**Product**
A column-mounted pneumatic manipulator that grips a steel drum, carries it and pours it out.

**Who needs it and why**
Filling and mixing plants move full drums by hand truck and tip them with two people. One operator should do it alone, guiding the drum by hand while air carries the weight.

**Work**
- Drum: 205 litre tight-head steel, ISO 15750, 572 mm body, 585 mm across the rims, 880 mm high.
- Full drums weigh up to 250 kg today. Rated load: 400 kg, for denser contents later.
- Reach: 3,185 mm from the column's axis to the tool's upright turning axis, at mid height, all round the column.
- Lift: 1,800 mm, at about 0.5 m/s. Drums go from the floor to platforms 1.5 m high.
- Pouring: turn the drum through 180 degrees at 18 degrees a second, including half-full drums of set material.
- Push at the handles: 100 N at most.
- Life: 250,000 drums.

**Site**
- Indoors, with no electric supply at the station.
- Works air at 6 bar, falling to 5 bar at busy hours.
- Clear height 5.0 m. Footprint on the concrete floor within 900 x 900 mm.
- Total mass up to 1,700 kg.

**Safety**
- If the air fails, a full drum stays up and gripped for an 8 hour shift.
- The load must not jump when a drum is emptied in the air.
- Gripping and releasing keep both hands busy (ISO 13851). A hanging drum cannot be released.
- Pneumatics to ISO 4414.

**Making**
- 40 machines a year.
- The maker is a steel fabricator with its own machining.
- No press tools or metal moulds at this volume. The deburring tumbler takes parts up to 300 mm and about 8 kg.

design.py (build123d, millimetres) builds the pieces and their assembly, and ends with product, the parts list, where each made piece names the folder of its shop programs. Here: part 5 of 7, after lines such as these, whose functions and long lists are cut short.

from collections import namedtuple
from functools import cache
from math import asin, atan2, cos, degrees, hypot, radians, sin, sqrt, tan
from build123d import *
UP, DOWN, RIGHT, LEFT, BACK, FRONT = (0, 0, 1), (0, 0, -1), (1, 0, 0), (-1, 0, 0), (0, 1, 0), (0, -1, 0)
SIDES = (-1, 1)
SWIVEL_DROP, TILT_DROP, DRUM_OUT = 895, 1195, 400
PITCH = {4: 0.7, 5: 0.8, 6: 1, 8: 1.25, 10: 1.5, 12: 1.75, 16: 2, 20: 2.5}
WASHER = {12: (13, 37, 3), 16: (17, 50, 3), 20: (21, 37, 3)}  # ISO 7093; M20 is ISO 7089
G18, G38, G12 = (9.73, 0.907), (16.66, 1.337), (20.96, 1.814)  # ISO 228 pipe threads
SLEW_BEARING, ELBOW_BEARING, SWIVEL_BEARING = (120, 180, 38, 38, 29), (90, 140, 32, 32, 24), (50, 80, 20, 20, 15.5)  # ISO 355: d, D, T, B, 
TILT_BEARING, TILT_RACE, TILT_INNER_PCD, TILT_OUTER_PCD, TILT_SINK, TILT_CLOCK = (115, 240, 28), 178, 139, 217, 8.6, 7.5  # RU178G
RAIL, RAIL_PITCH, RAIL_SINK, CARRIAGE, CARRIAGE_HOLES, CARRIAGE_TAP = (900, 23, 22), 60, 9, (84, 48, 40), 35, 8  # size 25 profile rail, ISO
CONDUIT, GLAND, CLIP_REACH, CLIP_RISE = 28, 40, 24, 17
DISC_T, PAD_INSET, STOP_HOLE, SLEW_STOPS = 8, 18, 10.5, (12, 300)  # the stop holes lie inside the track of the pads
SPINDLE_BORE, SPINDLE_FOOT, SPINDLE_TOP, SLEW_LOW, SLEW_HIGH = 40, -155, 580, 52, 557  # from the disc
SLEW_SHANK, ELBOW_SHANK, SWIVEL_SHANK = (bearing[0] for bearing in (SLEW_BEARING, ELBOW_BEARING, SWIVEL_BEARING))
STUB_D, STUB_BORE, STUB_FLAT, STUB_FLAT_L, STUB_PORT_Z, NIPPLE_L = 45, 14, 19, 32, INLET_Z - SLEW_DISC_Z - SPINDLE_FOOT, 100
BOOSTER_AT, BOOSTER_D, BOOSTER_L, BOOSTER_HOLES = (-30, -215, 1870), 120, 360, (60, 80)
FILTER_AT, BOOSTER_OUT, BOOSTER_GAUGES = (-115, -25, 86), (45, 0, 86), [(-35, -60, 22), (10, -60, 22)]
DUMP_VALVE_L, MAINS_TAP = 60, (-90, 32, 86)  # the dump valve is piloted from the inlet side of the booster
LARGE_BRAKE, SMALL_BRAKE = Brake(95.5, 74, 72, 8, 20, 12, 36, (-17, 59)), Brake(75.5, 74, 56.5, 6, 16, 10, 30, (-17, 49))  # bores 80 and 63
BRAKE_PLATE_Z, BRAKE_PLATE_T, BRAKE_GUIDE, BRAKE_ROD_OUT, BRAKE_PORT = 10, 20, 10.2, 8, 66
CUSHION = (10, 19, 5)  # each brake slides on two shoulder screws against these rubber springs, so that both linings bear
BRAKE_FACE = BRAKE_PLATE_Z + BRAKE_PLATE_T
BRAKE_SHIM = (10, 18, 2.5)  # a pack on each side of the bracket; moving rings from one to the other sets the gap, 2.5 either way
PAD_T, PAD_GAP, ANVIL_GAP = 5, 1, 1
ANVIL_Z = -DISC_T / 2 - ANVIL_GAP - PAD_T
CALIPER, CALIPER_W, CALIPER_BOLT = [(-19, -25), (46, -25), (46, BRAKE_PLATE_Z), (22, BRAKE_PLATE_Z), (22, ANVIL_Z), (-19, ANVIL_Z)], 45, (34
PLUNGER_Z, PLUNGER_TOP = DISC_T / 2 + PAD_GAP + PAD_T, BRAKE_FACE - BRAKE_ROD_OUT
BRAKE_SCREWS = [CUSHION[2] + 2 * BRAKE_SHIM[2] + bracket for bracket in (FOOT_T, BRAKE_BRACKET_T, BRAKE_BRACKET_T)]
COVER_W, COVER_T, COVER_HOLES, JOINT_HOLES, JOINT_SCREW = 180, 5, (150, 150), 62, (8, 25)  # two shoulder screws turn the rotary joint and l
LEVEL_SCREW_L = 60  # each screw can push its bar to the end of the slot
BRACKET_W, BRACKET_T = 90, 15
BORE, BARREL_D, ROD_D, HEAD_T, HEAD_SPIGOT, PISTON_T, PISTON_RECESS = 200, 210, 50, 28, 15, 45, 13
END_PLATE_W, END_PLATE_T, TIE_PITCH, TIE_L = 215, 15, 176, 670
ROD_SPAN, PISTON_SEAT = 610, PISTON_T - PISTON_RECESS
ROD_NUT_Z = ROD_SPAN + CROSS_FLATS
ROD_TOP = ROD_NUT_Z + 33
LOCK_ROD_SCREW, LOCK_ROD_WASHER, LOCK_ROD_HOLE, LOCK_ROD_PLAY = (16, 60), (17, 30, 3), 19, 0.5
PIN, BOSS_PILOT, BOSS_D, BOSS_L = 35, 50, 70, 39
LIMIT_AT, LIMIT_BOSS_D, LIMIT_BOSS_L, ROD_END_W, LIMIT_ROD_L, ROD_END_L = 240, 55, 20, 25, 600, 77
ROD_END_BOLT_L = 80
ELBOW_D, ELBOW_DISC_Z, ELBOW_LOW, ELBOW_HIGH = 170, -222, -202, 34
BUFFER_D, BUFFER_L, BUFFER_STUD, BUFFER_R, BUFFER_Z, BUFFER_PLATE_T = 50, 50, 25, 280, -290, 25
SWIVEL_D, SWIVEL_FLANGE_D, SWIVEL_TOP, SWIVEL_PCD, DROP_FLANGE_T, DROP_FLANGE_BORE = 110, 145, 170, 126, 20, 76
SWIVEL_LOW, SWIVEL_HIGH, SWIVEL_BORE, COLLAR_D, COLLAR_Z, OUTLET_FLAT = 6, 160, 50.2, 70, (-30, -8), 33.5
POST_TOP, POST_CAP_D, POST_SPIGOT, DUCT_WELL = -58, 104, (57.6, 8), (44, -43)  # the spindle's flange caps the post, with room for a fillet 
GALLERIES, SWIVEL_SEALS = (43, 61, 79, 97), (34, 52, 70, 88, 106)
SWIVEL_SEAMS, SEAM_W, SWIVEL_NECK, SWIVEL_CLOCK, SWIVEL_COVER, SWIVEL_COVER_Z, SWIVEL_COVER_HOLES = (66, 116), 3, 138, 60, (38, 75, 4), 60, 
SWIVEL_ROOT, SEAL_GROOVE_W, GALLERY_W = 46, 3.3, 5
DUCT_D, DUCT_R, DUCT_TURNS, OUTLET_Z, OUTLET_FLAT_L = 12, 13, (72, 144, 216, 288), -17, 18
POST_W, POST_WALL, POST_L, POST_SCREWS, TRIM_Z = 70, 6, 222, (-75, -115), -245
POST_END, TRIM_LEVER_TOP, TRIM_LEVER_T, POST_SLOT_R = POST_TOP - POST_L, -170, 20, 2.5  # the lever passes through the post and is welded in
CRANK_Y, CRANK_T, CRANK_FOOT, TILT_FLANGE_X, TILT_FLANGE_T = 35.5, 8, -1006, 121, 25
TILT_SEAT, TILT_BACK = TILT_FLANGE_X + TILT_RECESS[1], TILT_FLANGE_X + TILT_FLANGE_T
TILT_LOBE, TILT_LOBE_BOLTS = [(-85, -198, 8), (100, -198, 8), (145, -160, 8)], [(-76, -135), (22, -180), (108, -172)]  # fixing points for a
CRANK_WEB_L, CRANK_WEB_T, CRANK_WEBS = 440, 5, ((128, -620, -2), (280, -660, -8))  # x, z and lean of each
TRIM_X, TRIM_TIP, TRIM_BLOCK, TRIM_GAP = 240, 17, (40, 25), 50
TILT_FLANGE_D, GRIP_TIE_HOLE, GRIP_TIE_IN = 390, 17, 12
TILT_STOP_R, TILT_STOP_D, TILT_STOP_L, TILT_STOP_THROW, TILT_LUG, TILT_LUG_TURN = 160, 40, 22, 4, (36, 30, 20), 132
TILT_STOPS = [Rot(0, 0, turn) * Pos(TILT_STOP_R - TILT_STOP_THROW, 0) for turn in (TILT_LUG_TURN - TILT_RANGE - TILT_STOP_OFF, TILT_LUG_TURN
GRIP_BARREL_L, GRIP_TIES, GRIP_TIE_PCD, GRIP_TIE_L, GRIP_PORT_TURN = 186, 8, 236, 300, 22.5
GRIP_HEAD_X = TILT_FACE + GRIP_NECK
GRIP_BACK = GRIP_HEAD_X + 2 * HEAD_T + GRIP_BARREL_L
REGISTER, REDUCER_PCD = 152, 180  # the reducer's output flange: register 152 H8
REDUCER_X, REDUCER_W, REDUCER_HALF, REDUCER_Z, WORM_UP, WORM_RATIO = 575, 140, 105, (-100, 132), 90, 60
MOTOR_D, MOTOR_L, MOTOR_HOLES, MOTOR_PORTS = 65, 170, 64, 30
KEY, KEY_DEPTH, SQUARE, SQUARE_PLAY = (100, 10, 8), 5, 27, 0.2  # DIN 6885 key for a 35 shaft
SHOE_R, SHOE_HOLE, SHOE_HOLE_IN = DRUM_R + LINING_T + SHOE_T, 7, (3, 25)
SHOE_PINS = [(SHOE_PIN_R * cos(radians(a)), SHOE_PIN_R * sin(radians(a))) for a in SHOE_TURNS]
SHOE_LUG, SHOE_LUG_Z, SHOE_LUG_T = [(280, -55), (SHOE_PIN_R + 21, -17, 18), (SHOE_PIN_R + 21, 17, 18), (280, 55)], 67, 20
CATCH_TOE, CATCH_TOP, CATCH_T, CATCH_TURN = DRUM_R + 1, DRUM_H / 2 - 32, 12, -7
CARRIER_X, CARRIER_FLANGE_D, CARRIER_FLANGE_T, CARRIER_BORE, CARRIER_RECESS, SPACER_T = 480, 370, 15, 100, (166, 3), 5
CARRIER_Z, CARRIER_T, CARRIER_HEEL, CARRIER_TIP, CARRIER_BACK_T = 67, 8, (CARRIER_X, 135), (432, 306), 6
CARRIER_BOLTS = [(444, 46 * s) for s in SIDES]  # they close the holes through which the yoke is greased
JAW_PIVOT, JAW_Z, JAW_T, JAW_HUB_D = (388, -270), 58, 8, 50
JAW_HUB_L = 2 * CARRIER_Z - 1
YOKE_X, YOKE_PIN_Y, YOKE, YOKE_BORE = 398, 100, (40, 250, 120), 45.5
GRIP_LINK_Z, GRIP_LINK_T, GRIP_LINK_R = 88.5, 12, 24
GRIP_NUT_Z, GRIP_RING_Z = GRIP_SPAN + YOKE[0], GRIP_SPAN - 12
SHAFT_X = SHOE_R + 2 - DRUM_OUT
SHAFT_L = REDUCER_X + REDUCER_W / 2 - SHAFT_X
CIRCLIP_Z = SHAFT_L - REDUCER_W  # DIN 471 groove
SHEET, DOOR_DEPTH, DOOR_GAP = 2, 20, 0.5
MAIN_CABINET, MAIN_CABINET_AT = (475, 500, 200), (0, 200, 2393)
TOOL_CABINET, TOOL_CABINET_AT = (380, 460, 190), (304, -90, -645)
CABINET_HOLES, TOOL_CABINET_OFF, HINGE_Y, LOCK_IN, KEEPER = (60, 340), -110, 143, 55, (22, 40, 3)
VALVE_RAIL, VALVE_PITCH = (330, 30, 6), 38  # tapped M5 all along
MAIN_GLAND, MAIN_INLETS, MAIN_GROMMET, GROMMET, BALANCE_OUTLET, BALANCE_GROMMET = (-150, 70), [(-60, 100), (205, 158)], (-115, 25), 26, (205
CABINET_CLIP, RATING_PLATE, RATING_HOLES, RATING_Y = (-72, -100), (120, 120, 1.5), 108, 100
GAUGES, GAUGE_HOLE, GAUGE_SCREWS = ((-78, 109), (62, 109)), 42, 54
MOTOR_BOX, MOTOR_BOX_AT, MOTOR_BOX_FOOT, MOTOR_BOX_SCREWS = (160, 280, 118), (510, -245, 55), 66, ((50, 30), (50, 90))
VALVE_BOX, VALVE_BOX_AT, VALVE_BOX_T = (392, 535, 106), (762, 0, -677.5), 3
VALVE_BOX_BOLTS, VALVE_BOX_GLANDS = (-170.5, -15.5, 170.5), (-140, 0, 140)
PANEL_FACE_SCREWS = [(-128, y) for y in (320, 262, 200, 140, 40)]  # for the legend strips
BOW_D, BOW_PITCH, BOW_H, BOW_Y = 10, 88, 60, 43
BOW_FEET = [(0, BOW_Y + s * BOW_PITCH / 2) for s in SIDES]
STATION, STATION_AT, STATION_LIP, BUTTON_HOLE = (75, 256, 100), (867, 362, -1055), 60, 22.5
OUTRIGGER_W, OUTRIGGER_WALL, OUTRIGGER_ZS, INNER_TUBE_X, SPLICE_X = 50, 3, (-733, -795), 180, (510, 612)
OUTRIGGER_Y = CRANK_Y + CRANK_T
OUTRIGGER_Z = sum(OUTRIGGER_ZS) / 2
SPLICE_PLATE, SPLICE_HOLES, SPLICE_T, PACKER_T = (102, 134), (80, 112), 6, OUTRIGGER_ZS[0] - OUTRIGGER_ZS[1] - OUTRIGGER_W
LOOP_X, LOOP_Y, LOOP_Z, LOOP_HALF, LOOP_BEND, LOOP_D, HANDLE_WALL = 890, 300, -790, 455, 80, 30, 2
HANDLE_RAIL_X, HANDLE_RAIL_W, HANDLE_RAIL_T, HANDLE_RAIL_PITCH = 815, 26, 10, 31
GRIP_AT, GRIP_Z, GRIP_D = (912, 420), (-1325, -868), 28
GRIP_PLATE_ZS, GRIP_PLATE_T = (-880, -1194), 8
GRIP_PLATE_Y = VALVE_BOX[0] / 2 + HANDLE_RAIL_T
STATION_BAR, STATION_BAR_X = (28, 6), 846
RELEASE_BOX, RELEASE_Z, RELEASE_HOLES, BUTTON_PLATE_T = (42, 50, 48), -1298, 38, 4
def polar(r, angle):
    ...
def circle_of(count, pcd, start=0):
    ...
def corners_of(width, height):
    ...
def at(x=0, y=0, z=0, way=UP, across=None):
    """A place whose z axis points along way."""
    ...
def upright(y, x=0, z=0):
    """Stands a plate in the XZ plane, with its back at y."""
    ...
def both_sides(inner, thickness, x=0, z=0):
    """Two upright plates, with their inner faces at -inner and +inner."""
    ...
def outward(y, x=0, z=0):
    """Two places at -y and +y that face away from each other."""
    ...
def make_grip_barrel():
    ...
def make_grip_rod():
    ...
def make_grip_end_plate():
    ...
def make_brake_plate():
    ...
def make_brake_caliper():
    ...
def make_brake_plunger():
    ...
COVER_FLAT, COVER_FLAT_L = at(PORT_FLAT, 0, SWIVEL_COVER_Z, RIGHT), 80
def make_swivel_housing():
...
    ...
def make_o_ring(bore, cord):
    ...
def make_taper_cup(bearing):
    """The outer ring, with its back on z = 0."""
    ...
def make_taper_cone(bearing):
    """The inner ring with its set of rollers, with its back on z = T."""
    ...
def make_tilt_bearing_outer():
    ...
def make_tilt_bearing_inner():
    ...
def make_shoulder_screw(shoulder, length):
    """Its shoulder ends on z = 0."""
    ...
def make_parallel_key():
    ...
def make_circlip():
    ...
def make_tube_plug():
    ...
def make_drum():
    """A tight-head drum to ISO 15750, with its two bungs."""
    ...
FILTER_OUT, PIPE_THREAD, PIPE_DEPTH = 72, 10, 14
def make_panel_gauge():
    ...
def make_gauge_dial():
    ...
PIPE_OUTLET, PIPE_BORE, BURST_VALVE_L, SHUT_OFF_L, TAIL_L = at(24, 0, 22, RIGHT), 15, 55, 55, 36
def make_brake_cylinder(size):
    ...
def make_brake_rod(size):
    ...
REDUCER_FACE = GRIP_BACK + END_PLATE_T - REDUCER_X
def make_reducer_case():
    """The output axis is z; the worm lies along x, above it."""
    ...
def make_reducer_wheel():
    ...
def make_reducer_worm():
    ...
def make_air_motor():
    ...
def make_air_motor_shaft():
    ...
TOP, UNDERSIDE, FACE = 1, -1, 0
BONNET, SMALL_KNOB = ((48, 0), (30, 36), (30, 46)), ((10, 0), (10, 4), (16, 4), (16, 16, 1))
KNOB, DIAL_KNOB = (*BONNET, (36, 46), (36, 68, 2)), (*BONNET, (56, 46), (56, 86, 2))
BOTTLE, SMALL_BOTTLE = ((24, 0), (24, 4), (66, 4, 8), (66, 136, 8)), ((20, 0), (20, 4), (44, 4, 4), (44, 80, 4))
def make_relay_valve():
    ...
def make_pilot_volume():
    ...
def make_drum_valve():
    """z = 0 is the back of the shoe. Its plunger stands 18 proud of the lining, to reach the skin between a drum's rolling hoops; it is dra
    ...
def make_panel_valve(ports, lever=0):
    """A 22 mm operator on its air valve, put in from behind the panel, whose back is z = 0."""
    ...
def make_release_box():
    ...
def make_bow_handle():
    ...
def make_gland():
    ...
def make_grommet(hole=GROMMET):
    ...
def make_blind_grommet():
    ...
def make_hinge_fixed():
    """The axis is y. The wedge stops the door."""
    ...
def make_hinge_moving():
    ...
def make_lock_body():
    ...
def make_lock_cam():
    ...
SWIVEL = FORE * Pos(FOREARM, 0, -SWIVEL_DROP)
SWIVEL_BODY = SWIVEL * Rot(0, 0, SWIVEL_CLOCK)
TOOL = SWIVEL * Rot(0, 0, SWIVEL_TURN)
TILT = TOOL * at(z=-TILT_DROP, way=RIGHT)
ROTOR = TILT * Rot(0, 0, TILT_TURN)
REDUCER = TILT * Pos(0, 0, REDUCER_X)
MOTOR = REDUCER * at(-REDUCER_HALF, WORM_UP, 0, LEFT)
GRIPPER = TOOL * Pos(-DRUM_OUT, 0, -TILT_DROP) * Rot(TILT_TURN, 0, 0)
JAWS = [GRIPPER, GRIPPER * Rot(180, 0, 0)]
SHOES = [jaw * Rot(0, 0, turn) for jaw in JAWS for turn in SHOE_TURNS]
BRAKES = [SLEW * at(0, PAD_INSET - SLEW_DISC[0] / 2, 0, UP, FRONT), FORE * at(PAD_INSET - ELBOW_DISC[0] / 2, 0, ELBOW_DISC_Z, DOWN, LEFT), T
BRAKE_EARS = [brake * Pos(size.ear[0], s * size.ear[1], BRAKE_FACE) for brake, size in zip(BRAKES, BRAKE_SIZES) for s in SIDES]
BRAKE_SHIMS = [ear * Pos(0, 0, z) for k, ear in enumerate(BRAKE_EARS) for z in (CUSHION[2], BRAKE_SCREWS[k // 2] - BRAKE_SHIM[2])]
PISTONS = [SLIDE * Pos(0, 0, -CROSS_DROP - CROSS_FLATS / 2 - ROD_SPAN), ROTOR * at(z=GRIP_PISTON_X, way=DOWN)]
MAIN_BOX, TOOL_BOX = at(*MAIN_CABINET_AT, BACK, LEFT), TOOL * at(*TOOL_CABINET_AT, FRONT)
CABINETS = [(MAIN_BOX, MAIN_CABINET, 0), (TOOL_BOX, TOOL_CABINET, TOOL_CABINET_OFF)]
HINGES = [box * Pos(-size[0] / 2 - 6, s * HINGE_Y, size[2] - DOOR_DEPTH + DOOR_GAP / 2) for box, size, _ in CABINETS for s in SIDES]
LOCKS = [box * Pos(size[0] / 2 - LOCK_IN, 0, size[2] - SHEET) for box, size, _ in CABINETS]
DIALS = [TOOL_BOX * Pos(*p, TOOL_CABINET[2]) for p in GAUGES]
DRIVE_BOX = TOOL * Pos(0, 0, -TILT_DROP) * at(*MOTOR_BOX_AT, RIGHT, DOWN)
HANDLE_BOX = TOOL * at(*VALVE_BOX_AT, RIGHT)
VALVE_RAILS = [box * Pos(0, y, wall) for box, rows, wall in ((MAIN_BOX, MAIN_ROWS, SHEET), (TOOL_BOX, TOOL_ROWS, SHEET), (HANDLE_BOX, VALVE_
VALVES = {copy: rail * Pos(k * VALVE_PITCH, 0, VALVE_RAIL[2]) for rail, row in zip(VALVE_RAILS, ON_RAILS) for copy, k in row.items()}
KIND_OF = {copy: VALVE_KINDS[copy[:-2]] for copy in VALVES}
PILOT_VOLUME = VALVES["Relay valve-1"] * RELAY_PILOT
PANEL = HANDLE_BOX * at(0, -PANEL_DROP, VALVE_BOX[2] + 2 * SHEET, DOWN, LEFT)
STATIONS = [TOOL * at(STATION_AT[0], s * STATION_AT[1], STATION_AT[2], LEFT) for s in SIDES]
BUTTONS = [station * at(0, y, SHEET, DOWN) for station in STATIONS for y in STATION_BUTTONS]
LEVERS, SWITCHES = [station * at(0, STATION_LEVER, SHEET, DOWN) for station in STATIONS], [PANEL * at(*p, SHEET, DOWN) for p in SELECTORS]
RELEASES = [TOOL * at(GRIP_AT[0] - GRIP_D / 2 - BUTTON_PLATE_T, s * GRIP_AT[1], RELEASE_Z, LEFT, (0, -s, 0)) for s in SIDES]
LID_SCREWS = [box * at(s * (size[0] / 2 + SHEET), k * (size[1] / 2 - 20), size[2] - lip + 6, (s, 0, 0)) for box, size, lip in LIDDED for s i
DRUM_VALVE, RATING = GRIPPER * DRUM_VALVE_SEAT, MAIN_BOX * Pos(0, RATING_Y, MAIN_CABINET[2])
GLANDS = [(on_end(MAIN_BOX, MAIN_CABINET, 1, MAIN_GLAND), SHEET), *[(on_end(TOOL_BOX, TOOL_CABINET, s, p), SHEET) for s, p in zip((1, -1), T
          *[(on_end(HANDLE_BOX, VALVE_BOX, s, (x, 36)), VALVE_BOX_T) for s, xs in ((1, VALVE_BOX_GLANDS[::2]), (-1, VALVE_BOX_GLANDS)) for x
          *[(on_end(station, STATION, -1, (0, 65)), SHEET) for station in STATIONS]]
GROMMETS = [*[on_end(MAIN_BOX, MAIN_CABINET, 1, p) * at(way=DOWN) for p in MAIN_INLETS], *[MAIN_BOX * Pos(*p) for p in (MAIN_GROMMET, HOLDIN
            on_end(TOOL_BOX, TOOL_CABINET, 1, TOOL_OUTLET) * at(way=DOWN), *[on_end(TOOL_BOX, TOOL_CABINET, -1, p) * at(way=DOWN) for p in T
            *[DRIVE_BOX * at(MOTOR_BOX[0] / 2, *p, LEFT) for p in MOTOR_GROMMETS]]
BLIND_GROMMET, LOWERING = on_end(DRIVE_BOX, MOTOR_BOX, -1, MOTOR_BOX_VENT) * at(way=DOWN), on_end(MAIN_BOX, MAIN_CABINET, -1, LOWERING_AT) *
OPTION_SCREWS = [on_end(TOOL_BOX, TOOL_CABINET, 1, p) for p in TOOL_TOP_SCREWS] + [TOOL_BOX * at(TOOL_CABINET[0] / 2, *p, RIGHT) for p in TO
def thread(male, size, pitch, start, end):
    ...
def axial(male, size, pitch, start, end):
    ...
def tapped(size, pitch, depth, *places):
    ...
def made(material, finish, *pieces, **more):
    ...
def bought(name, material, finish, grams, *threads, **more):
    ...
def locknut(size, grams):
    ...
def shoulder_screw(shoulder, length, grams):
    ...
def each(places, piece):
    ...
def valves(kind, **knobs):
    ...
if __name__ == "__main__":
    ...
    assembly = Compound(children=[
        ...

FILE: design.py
        BRAKES[0] * Pos(0, 0, BRAKE_FACE) * make_brake_cylinder(LARGE_BRAKE),  # Slew brake cylinder-1
        BRAKES[0] * Pos(0, 0, PLUNGER_TOP) * make_brake_rod(LARGE_BRAKE),  # Slew brake rod-1
        *each([BRAKES[0] * Pos(*p, BRAKE_FACE + LARGE_BRAKE.length) for p in corners_of(LARGE_BRAKE.holes, LARGE_BRAKE.holes)], make_cap_screw(8, 90)),  # Slew brake cylinder screw
        *each([b * Pos(0, 0, BRAKE_PLATE_Z) for b in BRAKES[1:]], make_brake_plate()),  # Brake plate
        *each(BRAKES[1:], make_brake_plunger()),  # Brake plunger
        *each([b * Pos(0, 0, z) for b in BRAKES[1:] for z in (PLUNGER_Z - PAD_T, ANVIL_Z)], make_ring(6, SMALL_BRAKE.pad - 1, PAD_T)),  # Brake lining
        *each([b * Pos(0, 0, BRAKE_FACE) for b in BRAKES[1:]], make_brake_cylinder(SMALL_BRAKE)),  # Brake cylinder
        *each([b * Pos(0, 0, PLUNGER_TOP) for b in BRAKES[1:]], make_brake_rod(SMALL_BRAKE)),  # Brake rod
        *each([b * Pos(*p, BRAKE_FACE + SMALL_BRAKE.length) for b in BRAKES[1:] for p in corners_of(SMALL_BRAKE.holes, SMALL_BRAKE.holes)], make_cap_screw(6, 90)),  # Brake cylinder screw
        *each(BRAKES, make_brake_caliper()),  # Brake caliper
        *each([b * at(CALIPER_BOLT[0], s * CALIPER_BOLT[1], CALIPER[0][1], DOWN) for b in BRAKES for s in SIDES], make_cap_screw(8, 50)),  # Caliper screw
        *each(BRAKE_EARS, make_ring(*CUSHION)),  # Brake cushion
        *each(BRAKE_SHIMS, make_ring(*BRAKE_SHIM)),  # Brake shim
        *each(BRAKE_EARS[:2], make_shoulder_screw(10, BRAKE_SCREWS[0])),  # Slew brake screw
        *each(BRAKE_EARS[2:], make_shoulder_screw(10, BRAKE_SCREWS[1])),  # Brake screw

        SWIVEL_BODY * make_swivel_housing(),  # Swivel housing-1
        *each([SWIVEL * at(*p, SWIVEL_NECK, DOWN) for p in circle_of(6, SWIVEL_PCD)], make_cap_screw(8, 60)),  # Swivel flange screw
        SWIVEL_BODY * COVER_FLAT * make_swivel_cover(),  # Swivel cover-1
        *each([SWIVEL_BODY * COVER_FLAT * Pos(*p, SWIVEL_COVER[2]) for p in corners_of(*SWIVEL_COVER_HOLES)], make_button_screw(4, 10)),  # Swivel cover screw
        SWIVEL * Pos(0, 0, -DISC_T / 2) * make_swivel_disc(),  # Swivel disc-1
        *each([SWIVEL * at(z=SWIVEL_LOW + SWIVEL_BEARING[2], way=DOWN), SWIVEL * at(z=SWIVEL_HIGH - SWIVEL_BEARING[2])], make_taper_cup(SWIVEL_BEARING)),  # Swivel bearing outer ring
        *each([SWIVEL * at(z=SWIVEL_LOW + SWIVEL_BEARING[2], way=DOWN), SWIVEL * at(z=SWIVEL_HIGH - SWIVEL_BEARING[2])], make_taper_cone(SWIVEL_BEARING)),  # Swivel bearing inner ring
        TOOL * make_swivel_spindle(),  # Swivel spindle-1
        *each([TOOL * Pos(0, 0, z) for z in SWIVEL_SEALS], make_o_ring(SWIVEL_ROOT, 2.5)),  # Swivel O-ring
        *each([TOOL * Pos(*polar(DUCT_R, turn), DUCT_WELL[1] + 6) for turn in DUCT_TURNS], make_stud(DUCT_D + 0.1, 6)),  # Duct plug
        TOOL * Pos(0, 0, SWIVEL_HIGH) * make_locknut(50),  # Swivel locknut-1
        TOOL * at(z=POST_TOP, way=RIGHT, across=DOWN) * make_tool_post(),  # Tool post-1
        *each([TOOL * at(-POST_W / 2, 0, z, LEFT) for z in POST_SCREWS], make_hex_nut(6)),  # Post nut
        *each([TOOL * at(-POST_W / 2 - 12, 0, z, LEFT) for z in POST_SCREWS], make_cap_screw(6, 20)),  # Post screw
        TOOL * upright(TRIM_LEVER_T / 2) * make_trim_lever(),  # Trim lever-1
        TOOL * upright(0, z=TRIM_Z) * make_trim_pin(),  # Trim pin-1
        *each([TOOL * p for p in both_sides(CRANK_Y, CRANK_T)], make_crank_plate()),  # Crank plate
        *each([TOOL * Pos(x, 0, z) * Rot(0, lean, 0) * at(way=RIGHT) for x, z, lean in CRANK_WEBS], make_crank_web()),  # Crank web
        *each([TOOL * at(TRIM_X, 0, TRIM_Z + s * TRIM_GAP, (0, 0, s)) for s in SIDES], make_trim_block()),  # Trim block
        *each([TOOL * at(TRIM_X, 0, TRIM_Z + s * (TRIM_TIP + 10), (0, 0, -s)) for s in SIDES], make_hex_bolt(16, 45)),  # Trim screw
        *each([TOOL * at(TRIM_X, 0, TRIM_Z + s * TRIM_GAP, (0, 0, -s)) for s in SIDES], make_hex_nut(16)),  # Trim nut
        *each([TOOL * Pos(TOOL_CABINET_AT) * Pos(TOOL_CABINET_OFF, 0, (s * CABINET_HOLES[1] - BRACKET_T) / 2) for s in SIDES], make_cabinet_spacer()),  # Cabinet spacer

        TILT * Pos(0, 0, TILT_FLANGE_X) * make_tilt_flange(),  # Tilt flange-1
        *each([TILT * p * Pos(0, 0, TILT_FLANGE_X - TILT_STOP_L) for p in TILT_STOPS], make_tilt_stop()),  # Tilt stop
        *each([TILT * p * Pos(0, 0, TILT_BACK) for p in TILT_STOPS], make_hex_bolt(16, 45)),  # Tilt stop bolt
        *each([TILT * Pos(*p, TILT_BACK) for p in TILT_LOBE_BOLTS], make_hex_bolt(8, 10)),  # Tilt flange bolt
        TILT * Pos(0, 0, TILT_SEAT - TILT_BEARING[2]) * make_tilt_bearing_outer(),  # Tilt bearing outer ring-1
        ROTOR * Pos(0, 0, TILT_SEAT - TILT_BEARING[2]) * make_tilt_bearing_inner(),  # Tilt bearing inner ring-1
        *each([TILT * at(*p, TILT_SEAT - TILT_BEARING[2] + TILT_SINK, DOWN) for p in circle_of(12, TILT_OUTER_PCD, TILT_CLOCK)], make_cap_screw(8, 35)),  # Tilt bearing screw
        *each([ROTOR * Pos(*p, TILT_SEAT - TILT_SINK) for p in circle_of(12, TILT_INNER_PCD)], make_cap_screw(8, 35)),  # Tilt bearing screw
        TILT * Pos(0, 0, GRIP_HEAD_X + HEAD_T) * make_grip_barrel(),  # Grip barrel-1
        TILT * Pos(0, 0, GRIP_BACK) * make_grip_end_plate(),  # Grip end plate-1
        *each([TILT * Pos(*p, TILT_BACK - GRIP_TIE_IN + GRIP_TIE_L) for p in circle_of(GRIP_TIES, GRIP_TIE_PCD)], make_stud(10, GRIP_TIE_L)),  # Grip tie rod
        *each([TILT * Pos(*p, GRIP_BACK + END_PLATE_T) for p in circle_of(GRIP_TIES, GRIP_TIE_PCD)], make_hex_nut(10)),  # Grip tie nut
        PISTONS[1] * make_grip_rod(),  # Grip rod-1
        PISTONS[1] * Pos(0, 0, GRIP_RING_Z) * make_o_ring(34, 3),  # Shaft O-ring-1
        ROTOR * Pos(0, 0, SHAFT_X) * make_tilt_shaft(),  # Tilt shaft-1
        ROTOR * at(0, PIN / 2 - KEY_DEPTH, REDUCER_X, BACK, UP) * make_parallel_key(),  # Shaft key-1
        ROTOR * at(z=SHAFT_X + CIRCLIP_Z, way=DOWN) * make_circlip(),  # Shaft circlip-1
        ROTOR * Pos(0, 0, SHAFT_X + SHAFT_L) * make_ring(*WASHER[12]),  # End washer small
        ROTOR * Pos(0, 0, SHAFT_X + SHAFT_L + 3) * make_hex_bolt(12, 20),  # End bolt small
        REDUCER * make_reducer_case(),  # Reducer case-1
        ROTOR * Pos(0, 0, REDUCER_X) * make_reducer_wheel(),  # Reducer wheel-1
        MOTOR * make_reducer_worm(),  # Reducer worm-1
        *each([REDUCER * Pos(*p, REDUCER_FACE + 13) for p in circle_of(4, REDUCER_PCD, 45)], make_hex_bolt(10, 25)),  # Reducer bolt
        MOTOR * make_air_motor(),  # Air motor-1
        MOTOR * make_air_motor_shaft(),  # Air motor rotor-1
        *each([MOTOR * Pos(*p, 10) for p in corners_of(MOTOR_HOLES, MOTOR_HOLES)], make_cap_screw(6, 20)),  # Motor screw

        GRIPPER * at(CARRIER_X, way=RIGHT) * make_carrier_flange(),  # Carrier flange-1
        ROTOR * Rot(0, 0, TILT_LUG_TURN) * Pos(TILT_STOP_R, 0, CARRIER_X + CARRIER_FLANGE_T - DRUM_OUT) * make_tilt_lug(),  # Tilt lug-1
        GRIPPER * at(CARRIER_X + CARRIER_FLANGE_T - CARRIER_RECESS[1], way=RIGHT) * make_bearing_spacer(),  # Bearing spacer-1
        *each([GRIPPER * Pos(0, 0, z) for z in (-CARRIER_Z - CARRIER_T, CARRIER_Z)], make_carrier_plate()),  # Carrier plate
        *each([jaw * at(*p, CARRIER_Z + CARRIER_T) for jaw in JAWS for p in CARRIER_BOLTS], make_hex_bolt(8, 10)),  # Carrier bolt
        *each([jaw * at(*(Vector(CARRIER_HEEL) + CARRIER_TIP) / 2, (CARRIER_HEEL[1] - CARRIER_TIP[1], CARRIER_TIP[0] - CARRIER_HEEL[0], 0)) for jaw in JAWS], make_carrier_back()),  # Carrier back
        GRIPPER * at(SHOE_R, way=RIGHT) * make_drive_bar(),  # Drive bar-1
        GRIPPER * make_centre_shoe(),  # Centre shoe-1
        GRIPPER * make_centre_lining(),  # Centre lining-1
        DRUM_VALVE * make_drum_valve(),  # Drum valve-1
        DRUM_VALVE * make_hex_nut(12, height=6),  # Drum valve nut-1
        GRIPPER * Pos(YOKE_X, 0, 0) * make_yoke(),  # Yoke-1
        *each([jaw * at(YOKE_X, -YOKE_PIN_Y, s * (GRIP_LINK_Z - 0.3), (0, 0, -s)) for jaw in JAWS for s in SIDES], make_ring(25.2, 32, 12)),  # Link spacer
        *each([jaw * Pos(0, 0, z) for jaw in JAWS for z in (-GRIP_LINK_Z - GRIP_LINK_T, GRIP_LINK_Z)], make_grip_link()),  # Grip link
        *each([jaw * Pos(0, 0, z) for jaw in JAWS for z in (-JAW_Z - JAW_T, JAW_Z)], make_jaw_plate()),  # Jaw plate
        *each([jaw * Rot(-90, 0, 0) for jaw in JAWS], make_jaw_back()),  # Jaw back
        *each([jaw * Pos(*JAW_PIVOT) for jaw in JAWS], make_jaw_hub()),  # Jaw hub
        *each([jaw * at(*JAW_PIVOT, s * (JAW_HUB_L / 2 - 0.5), (0, 0, -s)) for jaw in JAWS for s in SIDES], make_ring(25.06, 28, 25)),  # Jaw bush
        *each([jaw * Pos(*JAW_PIVOT) for jaw in JAWS], make_jaw_pin()),  # Jaw pin
        *each([jaw * Pos(*SHOE_PINS[0]) for jaw in JAWS], make_shoe_pin()),  # Shoe pin
        *each([jaw * Pos(*p) for p in (SHOE_PINS[1], (YOKE_X, -YOKE_PIN_Y)) for jaw in JAWS], make_link_pin()),  # Link pin
        *each(SHOES, make_jaw_shoe()),  # Jaw shoe
        *each(SHOES, make_jaw_lining()),  # Jaw lining
        *each([shoe * Pos(0, 0, z) for shoe in SHOES for z in (-SHOE_LUG_Z - SHOE_LUG_T, SHOE_LUG_Z)], make_shoe_lug()),  # Shoe lug
        *each([shoe * Rot(0, 0, CATCH_TURN) * Rot(flip, 0, 0) * upright(CATCH_T / 2) for shoe in SHOES for flip in (0, 180)], make_shoe_catch()),  # Shoe catch
        GRIPPER * make_drum(),  # Drum-1

        MAIN_BOX * make_main_cabinet_shell(),  # Main cabinet shell-1
        MAIN_BOX * upright(MAIN_CABINET[1] / 2) * make_main_cabinet_top(),  # Main cabinet top-1
        MAIN_BOX * upright(SHEET - MAIN_CABINET[1] / 2) * make_main_cabinet_floor(),  # Main cabinet floor-1
        MAIN_BOX * at(z=MAIN_CABINET[2], way=DOWN) * make_main_cabinet_door(),  # Main cabinet door-1
        RATING * make_rating_plate(),  # Rating plate-1
        *each([RATING * Pos(*p, RATING_PLATE[2]) for p in corners_of(RATING_HOLES, RATING_HOLES)], make_tapping_screw()),  # Rating plate screw
        TOOL_BOX * make_tool_cabinet_shell(),  # Tool cabinet shell-1
        TOOL_BOX * upright(TOOL_CABINET[1] / 2) * make_tool_cabinet_top(),  # Tool cabinet top-1
        TOOL_BOX * upright(SHEET - TOOL_CABINET[1] / 2) * make_tool_cabinet_floor(),  # Tool cabinet floor-1

        TOOL_BOX * at(z=TOOL_CABINET[2], way=DOWN) * make_tool_cabinet_door(),  # Tool cabinet door-1
        *each(OPTION_SCREWS, make_tapping_screw()),  # Tool cabinet screw
        *each([box * Pos(0, s * CABINET_HOLES[1] / 2, SHEET) for box, _, _ in CABINETS for s in SIDES], make_cabinet_stiffener()),  # Cabinet stiffener
        *each([box * Pos(off + x, y, SHEET + VALVE_RAIL[2]) for box, _, off in CABINETS for x, y in corners_of(*CABINET_HOLES)], make_cap_screw(8, 16)),  # Cabinet screw
        *each([box * Pos(size[0] / 2 - SHEET - KEEPER[0] / 2, 0, size[2] - DOOR_DEPTH - KEEPER[2]) for box, size, _ in CABINETS], make_lock_keeper()),  # Lock keeper
        *each(VALVE_RAILS, make_valve_rail()),  # Valve rail
        *each(HINGES, make_hinge_fixed()),  # Hinge frame leaf
        *each(HINGES, make_hinge_moving()),  # Hinge door leaf
        *each(LOCKS, make_lock_body()),  # Lock body
        *each(LOCKS, make_lock_cam()),  # Lock cam
        *each([lock * Pos(0, 0, SHEET) for lock in LOCKS], make_ring(19, 28, 6)),  # Lock ring nut
        *valves("Inlet manifold"),  # Inlet manifold
        VALVES["Relay valve-1"] * make_relay_valve(),  # Relay valve-1
        PILOT_VOLUME * make_pilot_volume(),  # Pilot volume-1
        *valves("Reservoir", on_face=BOTTLE),  # Reservoir
        *valves("Brake valve"),  # Brake valve
        *valves("Precision regulator", on_side=SMALL_KNOB),  # Precision regulator
        *valves("Load sensor", on_side=SMALL_KNOB),  # Load sensor
        *valves("Pilot monitor", on_side=SMALL_KNOB, side=UNDERSIDE),  # Pilot monitor
        *valves("Start timer", on_side=SMALL_KNOB, side=UNDERSIDE),  # Start timer
        *valves("Free timer", on_side=SMALL_KNOB),  # Free timer
        LOWERING * make_panel_valve(3),  # Lowering valve-1
        *valves("Bleed valve"),  # Bleed valve
        *valves("Shuttle valve"),  # Shuttle valve
        *valves("Manifold"),  # Manifold
        *valves("Pressure regulator", on_face=KNOB),  # Pressure regulator
        *valves("Threshold valve", on_side=SMALL_KNOB, side=UNDERSIDE),  # Threshold valve
        *valves("Grip valve"),  # Grip valve
        *valves("Tilt valve"),  # Tilt valve
        *valves("Distributor"),  # Distributor
        *valves("Two-hand control"),  # Two-hand control
        *valves("Release timer", on_side=SMALL_KNOB),  # Release timer
        *valves("Lock valve"),  # Lock valve
        *valves("Load valve"),  # Load valve
        *valves("Swivel reservoir", on_side=SMALL_BOTTLE),  # Swivel reservoir
        *valves("Balance dial regulator", on_face=DIAL_KNOB),  # Balance dial regulator
        *each([place * Pos(*p, 5) for copy, place in VALVES.items() for p in circle_of(2, KIND_OF[copy].foot)], make_cap_screw(5, 10)),  # Valve screw
        *each(DIALS, make_panel_gauge()),  # Panel gauge
        *each([d * Pos(0, 0, 12) for d in DIALS], make_gauge_dial()),  # Gauge dial
        *each([d * Pos(*p, 3) for d in DIALS for p in circle_of(2, GAUGE_SCREWS)], make_tapping_screw()),  # Gauge screw
        *each([place for place, _ in GLANDS], make_gland()),  # Conduit gland
        *each([place * at(z=-wall, way=DOWN) for place, wall in GLANDS], make_hex_nut(GLAND, 46, 6)),  # Gland nut
        *each(GROMMETS, make_grommet()),  # Grommet
        MAIN_BOX * Pos(*BALANCE_OUTLET) * make_grommet(hole=BALANCE_GROMMET),  # Balance grommet-1
        BLIND_GROMMET * make_blind_grommet(),  # Blind grommet-1
        DRIVE_BOX * make_motor_box_shell(),  # Motor box shell-1
        DRIVE_BOX * upright(SHEET - MOTOR_BOX[1] / 2) * make_motor_box_end(),  # Motor box end-1
        DRIVE_BOX * upright(MOTOR_BOX[1] / 2) * make_motor_box_foot(),  # Motor box foot-1
        DRIVE_BOX * at(z=MOTOR_BOX[2] + 2 * SHEET, way=DOWN) * make_motor_box_lid(),  # Motor box lid-1
        *each([DRIVE_BOX * upright(MOTOR_BOX[1] / 2 - 2 * SHEET, *p) for p in MOTOR_BOX_SCREWS], make_cap_screw(8, 16)),  # Cabinet screw
        *each(LID_SCREWS[:-4], make_tapping_screw()),  # Lid screw
        *each(LID_SCREWS[-4:], make_cap_screw(5, 10)),  # Panel screw
        *each([p * at(z=-SHEET - VALVE_BOX_T, way=DOWN) for p in LID_SCREWS[-4:]], make_hex_nut(5)),  # Panel nut

        *each([TOOL * Pos(INNER_TUBE_X, OUTRIGGER_Y + OUTRIGGER_W / 2, z) for z in OUTRIGGER_ZS], make_inner_outrigger()),  # Inner outrigger
        *each([TOOL * Pos(SPLICE_X[0], OUTRIGGER_Y - OUTRIGGER_W / 2, z) for z in OUTRIGGER_ZS], make_outer_outrigger()),  # Outer outrigger
        *each([TOOL * at(sum(SPLICE_X) / 2, OUTRIGGER_Y, OUTRIGGER_Z + s * (PACKER_T / 2 + OUTRIGGER_W), (0, 0, s)) for s in SIDES], make_splice_plate()),  # Splice plate
        TOOL * Pos(sum(SPLICE_X) / 2, OUTRIGGER_Y, OUTRIGGER_Z - PACKER_T / 2) * make_splice_packer(),  # Splice packer-1
        *each([TOOL * Pos(sum(SPLICE_X) / 2 + x, OUTRIGGER_Y + y, OUTRIGGER_ZS[0] + OUTRIGGER_W / 2 + SPLICE_T) for x, y in corners_of(*SPLICE_HOLES)], make_hex_bolt(8, 140)),  # Splice bolt
        *each([TOOL * at(sum(SPLICE_X) / 2 + x, OUTRIGGER_Y + y, OUTRIGGER_ZS[1] - OUTRIGGER_W / 2 - SPLICE_T, DOWN) for x, y in corners_of(*SPLICE_HOLES)], make_hex_nut(8)),  # Splice nut
        TOOL * at(VALVE_BOX_AT[0], 0, OUTRIGGER_Z, LEFT) * make_outrigger_plate(),  # Outrigger plate-1
        *each([HANDLE_BOX * Pos(*p, VALVE_BOX_T) for p in OUTRIGGER_SPOTS], make_cap_screw(8, 16)),  # Cabinet screw
        HANDLE_BOX * make_valve_box_shell(),  # Valve box shell-1
        HANDLE_BOX * upright(VALVE_BOX[1] / 2) * make_valve_box_top(),  # Valve box top-1
        HANDLE_BOX * upright(VALVE_BOX_T - VALVE_BOX[1] / 2) * make_valve_box_floor(),  # Valve box floor-1
        PANEL * make_control_panel(),  # Control panel-1
        *each([PANEL * at(*p, 0, DOWN) for p in PANEL_FACE_SCREWS], make_tapping_screw()),  # Legend screw
        PANEL * at(0, BOW_Y, 0, DOWN, BACK) * make_bow_handle(),  # Bow handle-1
        *each([PANEL * Pos(*p, SHEET) for p in BOW_FEET], make_cap_screw(5, 10)),  # Bow handle screw
        *each([TOOL * p for p in both_sides(VALVE_BOX[0] / 2, HANDLE_RAIL_T, HANDLE_RAIL_X, LOOP_Z)], make_handle_rail()),  # Handle rail
        *each([TOOL * p for z in VALVE_BOX_BOLTS for p in outward(GRIP_PLATE_Y, HANDLE_RAIL_X, VALVE_BOX_AT[2] + z)], make_hex_bolt(8, 25)),  # Handle bolt
        *each([TOOL * p * at(way=DOWN) for z in VALVE_BOX_BOLTS for p in outward(VALVE_BOX[0] / 2 - VALVE_BOX_T, HANDLE_RAIL_X, VALVE_BOX_AT[2] + z)], make_hex_nut(8)),  # Handle nut
        *each([TOOL * at(LOOP_X, 0, LOOP_Z, RIGHT) * Rot(0, 0, turn) for turn in (0, 180)], make_handle_loop()),  # Handle loop
        *each([TOOL * at(z=z + (1 - s) * GRIP_PLATE_T / 2, way=(0, 0, s)) for s in SIDES for z in GRIP_PLATE_ZS], make_grip_plate()),  # Grip plate
        *each([TOOL * Pos(GRIP_AT[0], s * GRIP_AT[1], GRIP_Z[0]) for s in SIDES], make_side_grip()),  # Side grip
        *each([TOOL * at(GRIP_AT[0], s * GRIP_AT[1], z, way) for z, way in zip(GRIP_Z, (DOWN, UP)) for s in SIDES], make_tube_plug()),  # Tube plug
        *each([TOOL * p for p in outward(STATION_AT[1] - STATION[0] / 2 - STATION_BAR[1], STATION_BAR_X, (sum(GRIP_PLATE_ZS) + GRIP_PLATE_T) / 2)], make_station_bar()),  # Station bar
        *each(STATIONS, make_station_shell()),  # Station shell
        *each([s * upright(STATION[1] / 2) for s in STATIONS], make_station_top()),  # Station top
        *each([s * upright(SHEET - STATION[1] / 2) for s in STATIONS], make_station_floor()),  # Station floor
        *each([s * at(z=STATION[2] + 2 * SHEET, way=DOWN) for s in STATIONS], make_station_lid()),  # Station lid
        *each(BUTTONS, make_panel_valve(2)),  # Button valve
        *each(LEVERS, make_panel_valve(3, 58)),  # Lever valve
        *each(SWITCHES, make_panel_valve(2, 58)),  # Selector valve
        *each([p * Pos(0, 0, SHEET) for p in [*BUTTONS, *LEVERS, *SWITCHES, LOWERING]], make_ring(22, 29, 10)),  # Bezel nut
        *each([p * Pos(0, 0, -BUTTON_PLATE_T) for p in RELEASES], make_button_plate()),  # Button plate
        *each(RELEASES, make_release_box()),  # Release button
        *each([box * at(*p, -BUTTON_PLATE_T, DOWN) for box in RELEASES for p in circle_of(2, RELEASE_HOLES)], make_cap_screw(5, 10)),  # Release button screw
    ])

    GREEN, GREY, SILVER, ZINC, BLACK = "#3cb224 paint", "#a9a8a6 paint", "#c9d2d6 paint", "zinc steel", "black plastic"
    S355, S235, DC01, ALUMINIUM, SHAFTING, RINGS = "structural steel S355", "mild steel S235", "steel DC01", "aluminium 6061-T6", "hardened shaft steel", "bearing steel 100Cr6"
    # The shafting is 42CrMo4, induction-hardened and ground to h6 as sold
    PISTON_THREAD, NIPPLE = axial(True, 45, 1.5, 1 - PISTON_T, -PISTON_SEAT), axial(True, *G12, 0, -PIPE_THREAD)
    STANDARD = {
        "ROD M20x140": ["Anchor stud"], "ROD M20x650": ["Counterweight rod"], "ROD M20x600": ["Limit rod"], "ROD M10x300": ["Grip tie rod"], "ISO7089 M20": ["Anchor washer"], "ISO7089 M16": ["Rod foot washer"],
        "ISO4032 M20": ["Anchor nut", "Counterweight nut", "Limit nut"], "ISO4032 M16": ["Flange nut", "Trim nut"], "ISO4032 M12": ["Levelling nut", "Clamp nut"],
        "ISO4032 M10": ["Grip tie nut", "Stop nut"], "ISO4032 M8": ["Splice nut", "Handle nut"], "ISO4032 M5": ["Panel nut"],
        "ISO4017 M16x70": ["Flange bolt"], "ISO4017 M16x45": ["Trim screw", "Tilt stop bolt"], "ISO4017 M16x35": ["Tail bolt"], "ISO4017 M16x30": ["End bolt"],
        "ISO4017 M12x180": ["Clamp bolt"], f"ISO4017 M12x{LEVEL_SCREW_L}": ["Levelling screw"], "ISO4017 M12x30 10.9": ["Slide bolt"], "ISO4017 M12x20": ["End bolt small"],
        "ISO7380 M10x35": ["Stop bolt"], "ISO4017 M10x50": ["Levelling block bolt"], "ISO4017 M10x25": ["Reducer bolt"], "ISO4017 M8x140": ["Splice bolt"], "ISO4017 M8x25": ["Handle bolt"],
        "ISO4017 M8x10": ["Carrier bolt", "Tilt flange bolt"], "ISO4017 M6x16": ["Lock plate bolt"], "ISO4017 M5x16": ["Seal carrier bolt"], "ISO4032 M6": ["Post nut", "Clip nut"], "ISO7380 M4x10": ["Swivel cover screw"],
        "ISO4762 M8x50": ["Caliper screw"], "ISO4762 M8x60": ["Swivel flange screw"], "ISO4762 M8x35": ["Tilt bearing screw"],
        "ISO4762 M8x20": ["Slew disc screw", "Booster screw"], "ISO4762 M8x16": ["Cabinet screw"], "ISO4762 M8x90": ["Slew brake cylinder screw"], "ISO4762 M6x90": ["Brake cylinder screw"],
        "ISO4762 M6x25 12.9": ["Rail screw", "Carriage screw"], "ISO4762 M6x20": ["Motor screw", "Post screw", "Lift brake screw"], "ISO4762 M6x16": ["Cover screw", "Strip screw", "Disc screw"], "ISO4762 M6x10": ["Clip screw"],
        "ISO4762 M5x10": ["Valve screw", "Panel screw", "Bow handle screw", "Release button screw"], "ISO4762 M5x16": ["Level screw"],
        "TAPPING 4.2x9.5": ["Gauge screw", "Lid screw", "Tool cabinet screw", "Rating plate screw", "Legend screw"],
        "ORING 195x3": ["Head O-ring"], "ORING 44x2.5": ["Piston hub O-ring"], "ORING 46x2.5": ["Swivel O-ring"], "ORING 34x3": ["Shaft O-ring"]}
    LOCKED = ("End bolt", "End bolt small", "Tail bolt", "Slide bolt", "Strip screw", "Carriage screw", "Disc screw", "Slew disc screw", "Swivel flange screw", "Tilt bearing screw", "Reducer bolt",
              "Motor screw", "Cabinet screw", "Booster screw", "Counterweight nut", "Clamp nut", "Stop nut", "Release button screw", "Tilt stop bolt", "Seal carrier bolt", "Lift brake screw")
    REDUCER_NAME = "worm gearbox size 90, ratio 60, hollow output 35 H7, with output flange, 500 N m, and a torque limiter in its wheel that slips at 480 N m"
    MOTOR_NAME = "reversible air vane motor 0.3 kW with planetary gear, 16 N m at 180 rpm, spring brake 20 N m"
    RAIL_NAME, GAUGE_NAME = "profile rail and carriage 25, standard, 900 long, 26.5 kN", "flanged panel pressure gauge 40, 0 to 10 bar"
    SLEW_BRAKE_NAME, BRAKE_NAME = (f"short-stroke air cylinder with spring return, bore {bore}, rod tapped M{size.thread}" for bore, size in ((80, LARGE_BRAKE), (63, SMALL_BRAKE)))
    HINGE_NAME, LOCK_NAME = "weld-on cabinet hinge 40, stop at 110 degrees", "cam lock 19, cam 45, with detent and key"
    ROD_END_NAME = "heavy-duty female rod end M20, bore 20, tempered steel housing, static 104 kN"

    pieces = {
        **made(S355, GREEN, "Base plate", "Gusset", "Lower column", "Upper column", "Column flange", "Mounting flange", "Slew neck", "Slew housing", "Fork foot", "Cylinder lug", "Foot rib",
               "Fork base", "Fork upright", "Fork back", "Lift brake shelf", "Cabinet bracket", "Limit cheek", "Limit gusset", "Limit pad", "Slew cover", "Cylinder foot plate", "Cylinder eye", "Cylinder top plate", "Lift barrel",
               "Upper arm", "Lower arm", "Arm boss", "Arm sleeve", "Arm cap", "Limit boss", "Tail plate", "Arm link", "Counterweight arm", "Clamp lug", "Clamp saddle", "Clamp bar", "Head cheek", "Head plate", "Head web", "Buffer plate", "Elbow housing",
               "Elbow cover", "Forearm", "Forearm nose", "Nose cap", "Nose gusset", "Drop tube", "Drop flange", "Elbow brake bracket", "Swivel brake bracket", "Tool post", "Trim lever", "Crank plate", "Crank web",
               "Trim block", "Cabinet spacer", "Grip barrel", "Grip end plate", "Carrier flange", "Tilt lug", "Carrier plate", "Carrier back", "Drive bar", "Yoke", "Grip link", "Jaw plate",
               "Jaw hub", "Shoe lug", "Shoe catch", "Handle rail", "Grip plate"),
        **made(S235, GREEN, "Jaw back", "Jaw shoe", "Centre shoe", "Lock keeper", "Valve rail", "Motor box foot", "Handle loop", "Side grip", "Station bar", "Booster shelf",
               "Valve box shell", "Cabinet stiffener", "Button plate"),
        **made(DC01, GREEN, "Main cabinet shell", "Main cabinet top", "Main cabinet floor", "Main cabinet door", "Tool cabinet shell", "Tool cabinet top", "Tool cabinet floor", "Tool cabinet door",
               "Motor box shell", "Motor box end", "Valve box top", "Valve box floor", "Station shell", "Station top", "Station floor"),
        **made(DC01, GREY, "Motor box lid", "Control panel", "Station lid"),
        **made(S355, ZINC, "Spindle plug", "Feed stub", "Seal carrier", "Slew disc", "Elbow disc", "Swivel disc", "Levelling bar", "Levelling block", "Slide plate", "Far slide plate", "Slide bridge",
               "Roller spacer", "Limit block", "Pivot lock plate", "Swivel housing", "Swivel cover", "Bearing spacer", "Tilt stop"),
        **made(S235, SILVER, "Inner outrigger", "Outer outrigger", "Outrigger plate", "Splice plate", "Splice packer"),
        **made(S355, GREEN, "Tilt flange", threads=tapped(10, PITCH[10], GRIP_TIE_HOLE, *[at(*p, TILT_FLANGE_T) for p in circle_of(GRIP_TIES, GRIP_TIE_PCD)])),
        **made(S355, GREEN, "Elbow spindle", threads=[axial(True, 90, 2, ELBOW_HIGH, ELBOW_HIGH + 19)]),
        **made(S355, GREEN, "Swivel spindle", threads=[axial(True, 50, 1.5, SWIVEL_HIGH, SWIVEL_HIGH + 14)]),
        **made("alloy steel 42CrMo4", "bright steel", "Slew spindle", threads=[axial(True, SLEW_SHANK, 2, SLEW_HIGH, SPINDLE_TOP)]),
        **made("steel C45", "chrome", "Lift rod", threads=[PISTON_THREAD, axial(True, 30, 1.5, ROD_NUT_Z, ROD_TOP)]),
        **made("steel C45", "chrome", "Grip rod", threads=[PISTON_THREAD, axial(True, 45, 1.5, GRIP_NUT_Z, GRIP_NUT_Z + 12)]),
        **made("steel C45", ZINC, "Slew brake plunger", threads=[axial(True, 12, PITCH[12], PLUNGER_TOP + 3, PLUNGER_TOP + 13)]),
        **made("steel C45", ZINC, "Brake plunger", threads=[axial(True, 10, PITCH[10], PLUNGER_TOP + 3, PLUNGER_TOP + 13)]),
        **made("steel C45", ZINC, "Cross spindle"),
        **made(S355, "#b3202a paint", "Elbow stop"),
        **made("alloy steel 42CrMo4", "bright steel", "Tilt shaft"),
        **made(SHAFTING, "ground steel", "Fork pin", "Arm pin", "Roller axle", "Cylinder pin", "Trim pin", "Jaw pin", "Link pin", "Shoe pin", "Lift brake rod"),
        **made("tool steel O1", "ground steel", "Wear strip"),
        **made(ALUMINIUM, GREEN, "Blind head", "Rod head", "Grip head"),
        **made(ALUMINIUM, "aluminium", "Shaft head", "Piston", "Slew brake plate", "Brake plate", "Brake caliper", "Rating plate"),
        **made("cast iron", SILVER, "Counterweight disc"),
        **made("rubber NBR", "black rubber", "Jaw lining", "Centre lining"),
        **{piece: {"bought": f"{name} with thread lock" if piece in LOCKED else name} for name, users in STANDARD.items() for piece in users},
        "Mounting bolt": {"bought": "ISO4017 M16x70", "finish": GREEN},
        "Mounting nut": {"bought": "ISO4032 M16", "finish": GREEN},
        "Upright bolt": {"bought": "ISO4017 M10x20", "finish": GREEN},
        "Lift tie rod": {"bought": f"ROD M12x{TIE_L}", "finish": GREEN},
        "Lift tie nut": {"bought": "ISO4032 M12", "finish": GREEN},
        "End washer": bought("large washer ISO7093 M16, 50 x 3", "steel", ZINC, 41),
        "End washer small": bought("large washer ISO7093 M12, 37 x 3", "steel", ZINC, 22),
        "Anchor cap": bought("protective mushroom cap for 20 mm studs", "LDPE", "#d8352a plastic", 25),
        "Spirit level": bought("screw-on bull's-eye level 85", "aluminium", "aluminium", 160),
        "Slew bearing outer ring": bought("taper roller bearing 32024, 120 x 180 x 38", RINGS, "ground steel", 1070),
        "Slew bearing inner ring": bought("taper roller bearing 32024, 120 x 180 x 38", RINGS, "ground steel", 2230),
        "Elbow bearing outer ring": bought("taper roller bearing 32018, 90 x 140 x 32", RINGS, "ground steel", 570),
        "Elbow bearing inner ring": bought("taper roller bearing 32018, 90 x 140 x 32", RINGS, "ground steel", 1180),
        "Swivel bearing outer ring": bought("taper roller bearing 32010, 50 x 80 x 20", RINGS, "ground steel", 130),
        "Swivel bearing inner ring": bought("taper roller bearing 32010, 50 x 80 x 20", RINGS, "ground steel", 250),
        "Tilt bearing outer ring": bought("bolted crossed roller bearing 115 x 240 x 28, both rings counterbored, static 135 kN", RINGS, "ground steel", 3971),
        "Tilt bearing inner ring": bought("bolted crossed roller bearing 115 x 240 x 28, both rings counterbored, static 135 kN", RINGS, "ground steel", 2830),
        "Track roller outer ring": bought("yoke track roller bearing NUTR35, 35 x 72 x 29", RINGS, "ground steel", 420),
        "Track roller inner ring": bought("yoke track roller bearing NUTR35, 35 x 72 x 29", RINGS, "ground steel", 210),
        "Needle bearing": bought("needle bearing RNA6906, 35 x 47 x 30, greased", RINGS, "ground steel", 130),
        "Thrust washer": bought("PTFE-lined thrust washer 35 x 62 x 1.5", "bronze", "bronze", 24),
        "Rod bush": bought("wrapped composite bush 50 x 55 x 20", "steel with bronze and PTFE lining", "tin-plated steel", 62),
        "Jaw bush": bought("wrapped composite bush 25 x 28 x 25", "steel with bronze and PTFE lining", "tin-plated steel", 23),
        "Slew locknut": locknut(SLEW_SHANK, 1080), "Elbow locknut": locknut(90, 560), "Swivel locknut": locknut(50, 150), "Rod locknut": locknut(45, 120),
        "Cross spindle locknut": bought("all-metal self-locking hex nut M30x1.5", "steel", ZINC, 260, axial(False, 30, 1.5, 0, 30)),
        "Slew seal": bought("rotary shaft seal 135 x 170 x 12", "rubber NBR", "black rubber", 120),
        "Elbow seal": bought("rotary shaft seal 100 x 140 x 12", "rubber NBR", "black rubber", 110),
        "Rod seal": bought("pneumatic rod seal 50 x 60 x 8, u-cup", "rubber NBR", "black rubber", 6),
        "Shaft seal": bought("pneumatic rod seal 35 x 45 x 8, u-cup", "rubber NBR", "black rubber", 4),
        "Piston seal": bought("low-friction pneumatic piston seal for bore 200, groove 184.5 x 6.3", "rubber NBR", "black rubber", 26),
        "Piston guide ring": bought("PTFE guide strip 9.5 x 2.5 for bore 200", "PTFE", "#4a5a52 plastic", 32, flexible=True),
        "Rod wiper": bought("metal-cased rod wiper seal 50 x 60 x 10", "rubber NBR", "black rubber", 14),
        "Guide rail": bought(RAIL_NAME, "bearing steel", "ground steel", 2890),
        "Guide carriage": bought(RAIL_NAME, "bearing steel", "ground steel", 510, *tapped(6, 1, CARRIAGE_TAP, *[at(*p, CARRIAGE[2]) for p in corners_of(CARRIAGE_HOLES, CARRIAGE_HOLES)])),
        "Lift brake": bought("self-wedging rod lock for a 25 rod, spring-applied, air-released, for 10 kN, holds 20 kN one way, with a signal valve that opens once it has let go", "steel", "blackened steel", 3000),
        "Rod end": bought(ROD_END_NAME, "alloy steel 42CrMo4", ZINC, 320, axial(False, 20, 2.5, -ROD_END_L, 33 - ROD_END_L)),
        "Rod end ball": bought(ROD_END_NAME, "bearing steel", "chrome", 94),
        "Limit pivot screw": bought("hex set screw with dog point DIN 561 M20x30, 10.9, with thread lock", "steel", ZINC, 110, axial(True, 20, 2.5, 0, -20)),
        "Rod end bolt": shoulder_screw(20, ROD_END_BOLT_L, 300), "Slew brake screw": shoulder_screw(10, BRAKE_SCREWS[0], 36), "Brake screw": shoulder_screw(10, BRAKE_SCREWS[1], 30),
        "Rotary joint screw": shoulder_screw(*JOINT_SCREW, 17), "Rod foot screw": shoulder_screw(*LOCK_ROD_SCREW, 145),
        "Brake shim": bought("pack of shim washers DIN 988 10 x 18, 2.5 in all", "steel", "bright steel", 3),
        "Eye shim": bought("pack of shim washers DIN 988 35 x 45, 2.4 in all", "steel", "bright steel", 12),
        "Tail shim": bought("pack of shim washers DIN 988 17 x 24, 1.5 in all", "steel", "bright steel", 3),
        "Brake cushion": bought("rubber spring 10 x 19 x 5, 40 Shore A", "rubber NBR", "black rubber", 1),
        "Link spacer": bought("plain spacer bush 25 x 32 x 12", "steel", ZINC, 29),
        "Elbow buffer": bought("polyurethane buffer 50 x 50 with M10 stud, 100 J, with thread lock", "polyurethane rubber", "black rubber", 130, axial(True, 10, PITCH[10], 0, -BUFFER_STUD)),
        "Shaft key": bought("parallel key DIN6885 A 10 x 8 x 100", "steel C45", "bright steel", 61),
        "Shaft circlip": bought("shaft circlip DIN 471 35 x 1.5", "spring steel", "blackened steel", 4, flexible=True),
        "Duct plug": bought("expander sealing plug 12", "steel", ZINC, 5),
        "Port plug": bought("hexagon socket pipe plug DIN 906 R1/8", "steel", "blackened steel", 4, axial(True, *G18, 0, -8)),
        "Slew brake cylinder": bought(SLEW_BRAKE_NAME, "aluminium", "aluminium", 1350, *tapped(*G18, 8, at(0, LARGE_BRAKE.side / 2, BRAKE_PORT, BACK))),
        "Slew brake rod": bought(SLEW_BRAKE_NAME, "stainless steel", "stainless steel", 150, axial(False, 12, PITCH[12], 0, 16)),
        "Slew brake lining": bought("moulded friction pad 35 x 5", "phenolic laminate", "#3a3430 plastic", 10),
        "Brake cylinder": bought(BRAKE_NAME, "aluminium", "aluminium", 807, *tapped(*G18, 8, at(0, SMALL_BRAKE.side / 2, BRAKE_PORT, BACK))),
        "Brake rod": bought(BRAKE_NAME, "stainless steel", "stainless steel", 98, axial(False, 10, 1.5, 0, 16)),
        "Brake lining": bought("moulded friction pad 29 x 5", "phenolic laminate", "#3a3430 plastic", 7),
        "Pressure booster": bought("air pressure booster 2 to 1, G1/2, set to 9 bar, with a push-in elbow in its inlet gauge port", "aluminium", "aluminium", 8600, *tapped(8, 1.25, 16, *[at(*p, -BOOSTER_D / 2, DOWN) for p in corners_of(*BOOSTER_HOLES)]),
                                   *tapped(*G12, 14, at(*FILTER_AT, FRONT)), *tapped(*G38, 12, at(*BOOSTER_OUT, RIGHT)), *tapped(*G18, 10, *[at(*p, FRONT) for p in BOOSTER_GAUGES])),
        "Air filter": bought("compressed air filter G1/2, 40 micron, with swivel nipple", "aluminium", "#9a9888 paint", 650, thread(True, *G12, (0, 0, 0), (0, 12, 0)), *tapped(*G12, PIPE_DEPTH, at(-32, -FILTER_OUT, 0, LEFT))),
        "Booster gauge": bought("dial manometer 42 mm, 0 to 16 bar, rear G1/8", "brass", "white plastic", 60, axial(True, *G18, 0, -8)),
        "Panel gauge": bought(GAUGE_NAME, "steel", "black paint", 80),
        "Gauge dial": bought(GAUGE_NAME, "aluminium", "white paint", 5),
        "Hose elbow": bought("banjo hose elbow G3/8, 12 mm hose", "brass", "nickel", 90, axial(True, *G38, 0, -9)),
        "Pipe elbow": bought("swivelling elbow G1/2, male and female", "brass", "nickel", 150, NIPPLE, *tapped(*G12, PIPE_DEPTH, PIPE_OUTLET)),
        "Shut-off valve": bought("hand slide valve 3/2, G1/2, venting, lockable", "aluminium", "#2a5fb4 paint", 110, NIPPLE, *tapped(*G12, PIPE_DEPTH, at(z=SHUT_OFF_L))),
        "Dump valve": bought("air-piloted 3/2 poppet valve G3/8, normally closed and venting, opens at 4 bar, with swivel nipple", "aluminium", "aluminium", 290, axial(True, *G38, 0, -9), *tapped(*G38, 12, at(z=DUMP_VALVE_L))),
        "Feed nipple": bought("extension nipple G3/8, male and female, 100 long", "brass", "nickel", 220, axial(True, *G38, 0, -9), *tapped(*G38, 12, at(z=NIPPLE_L))),
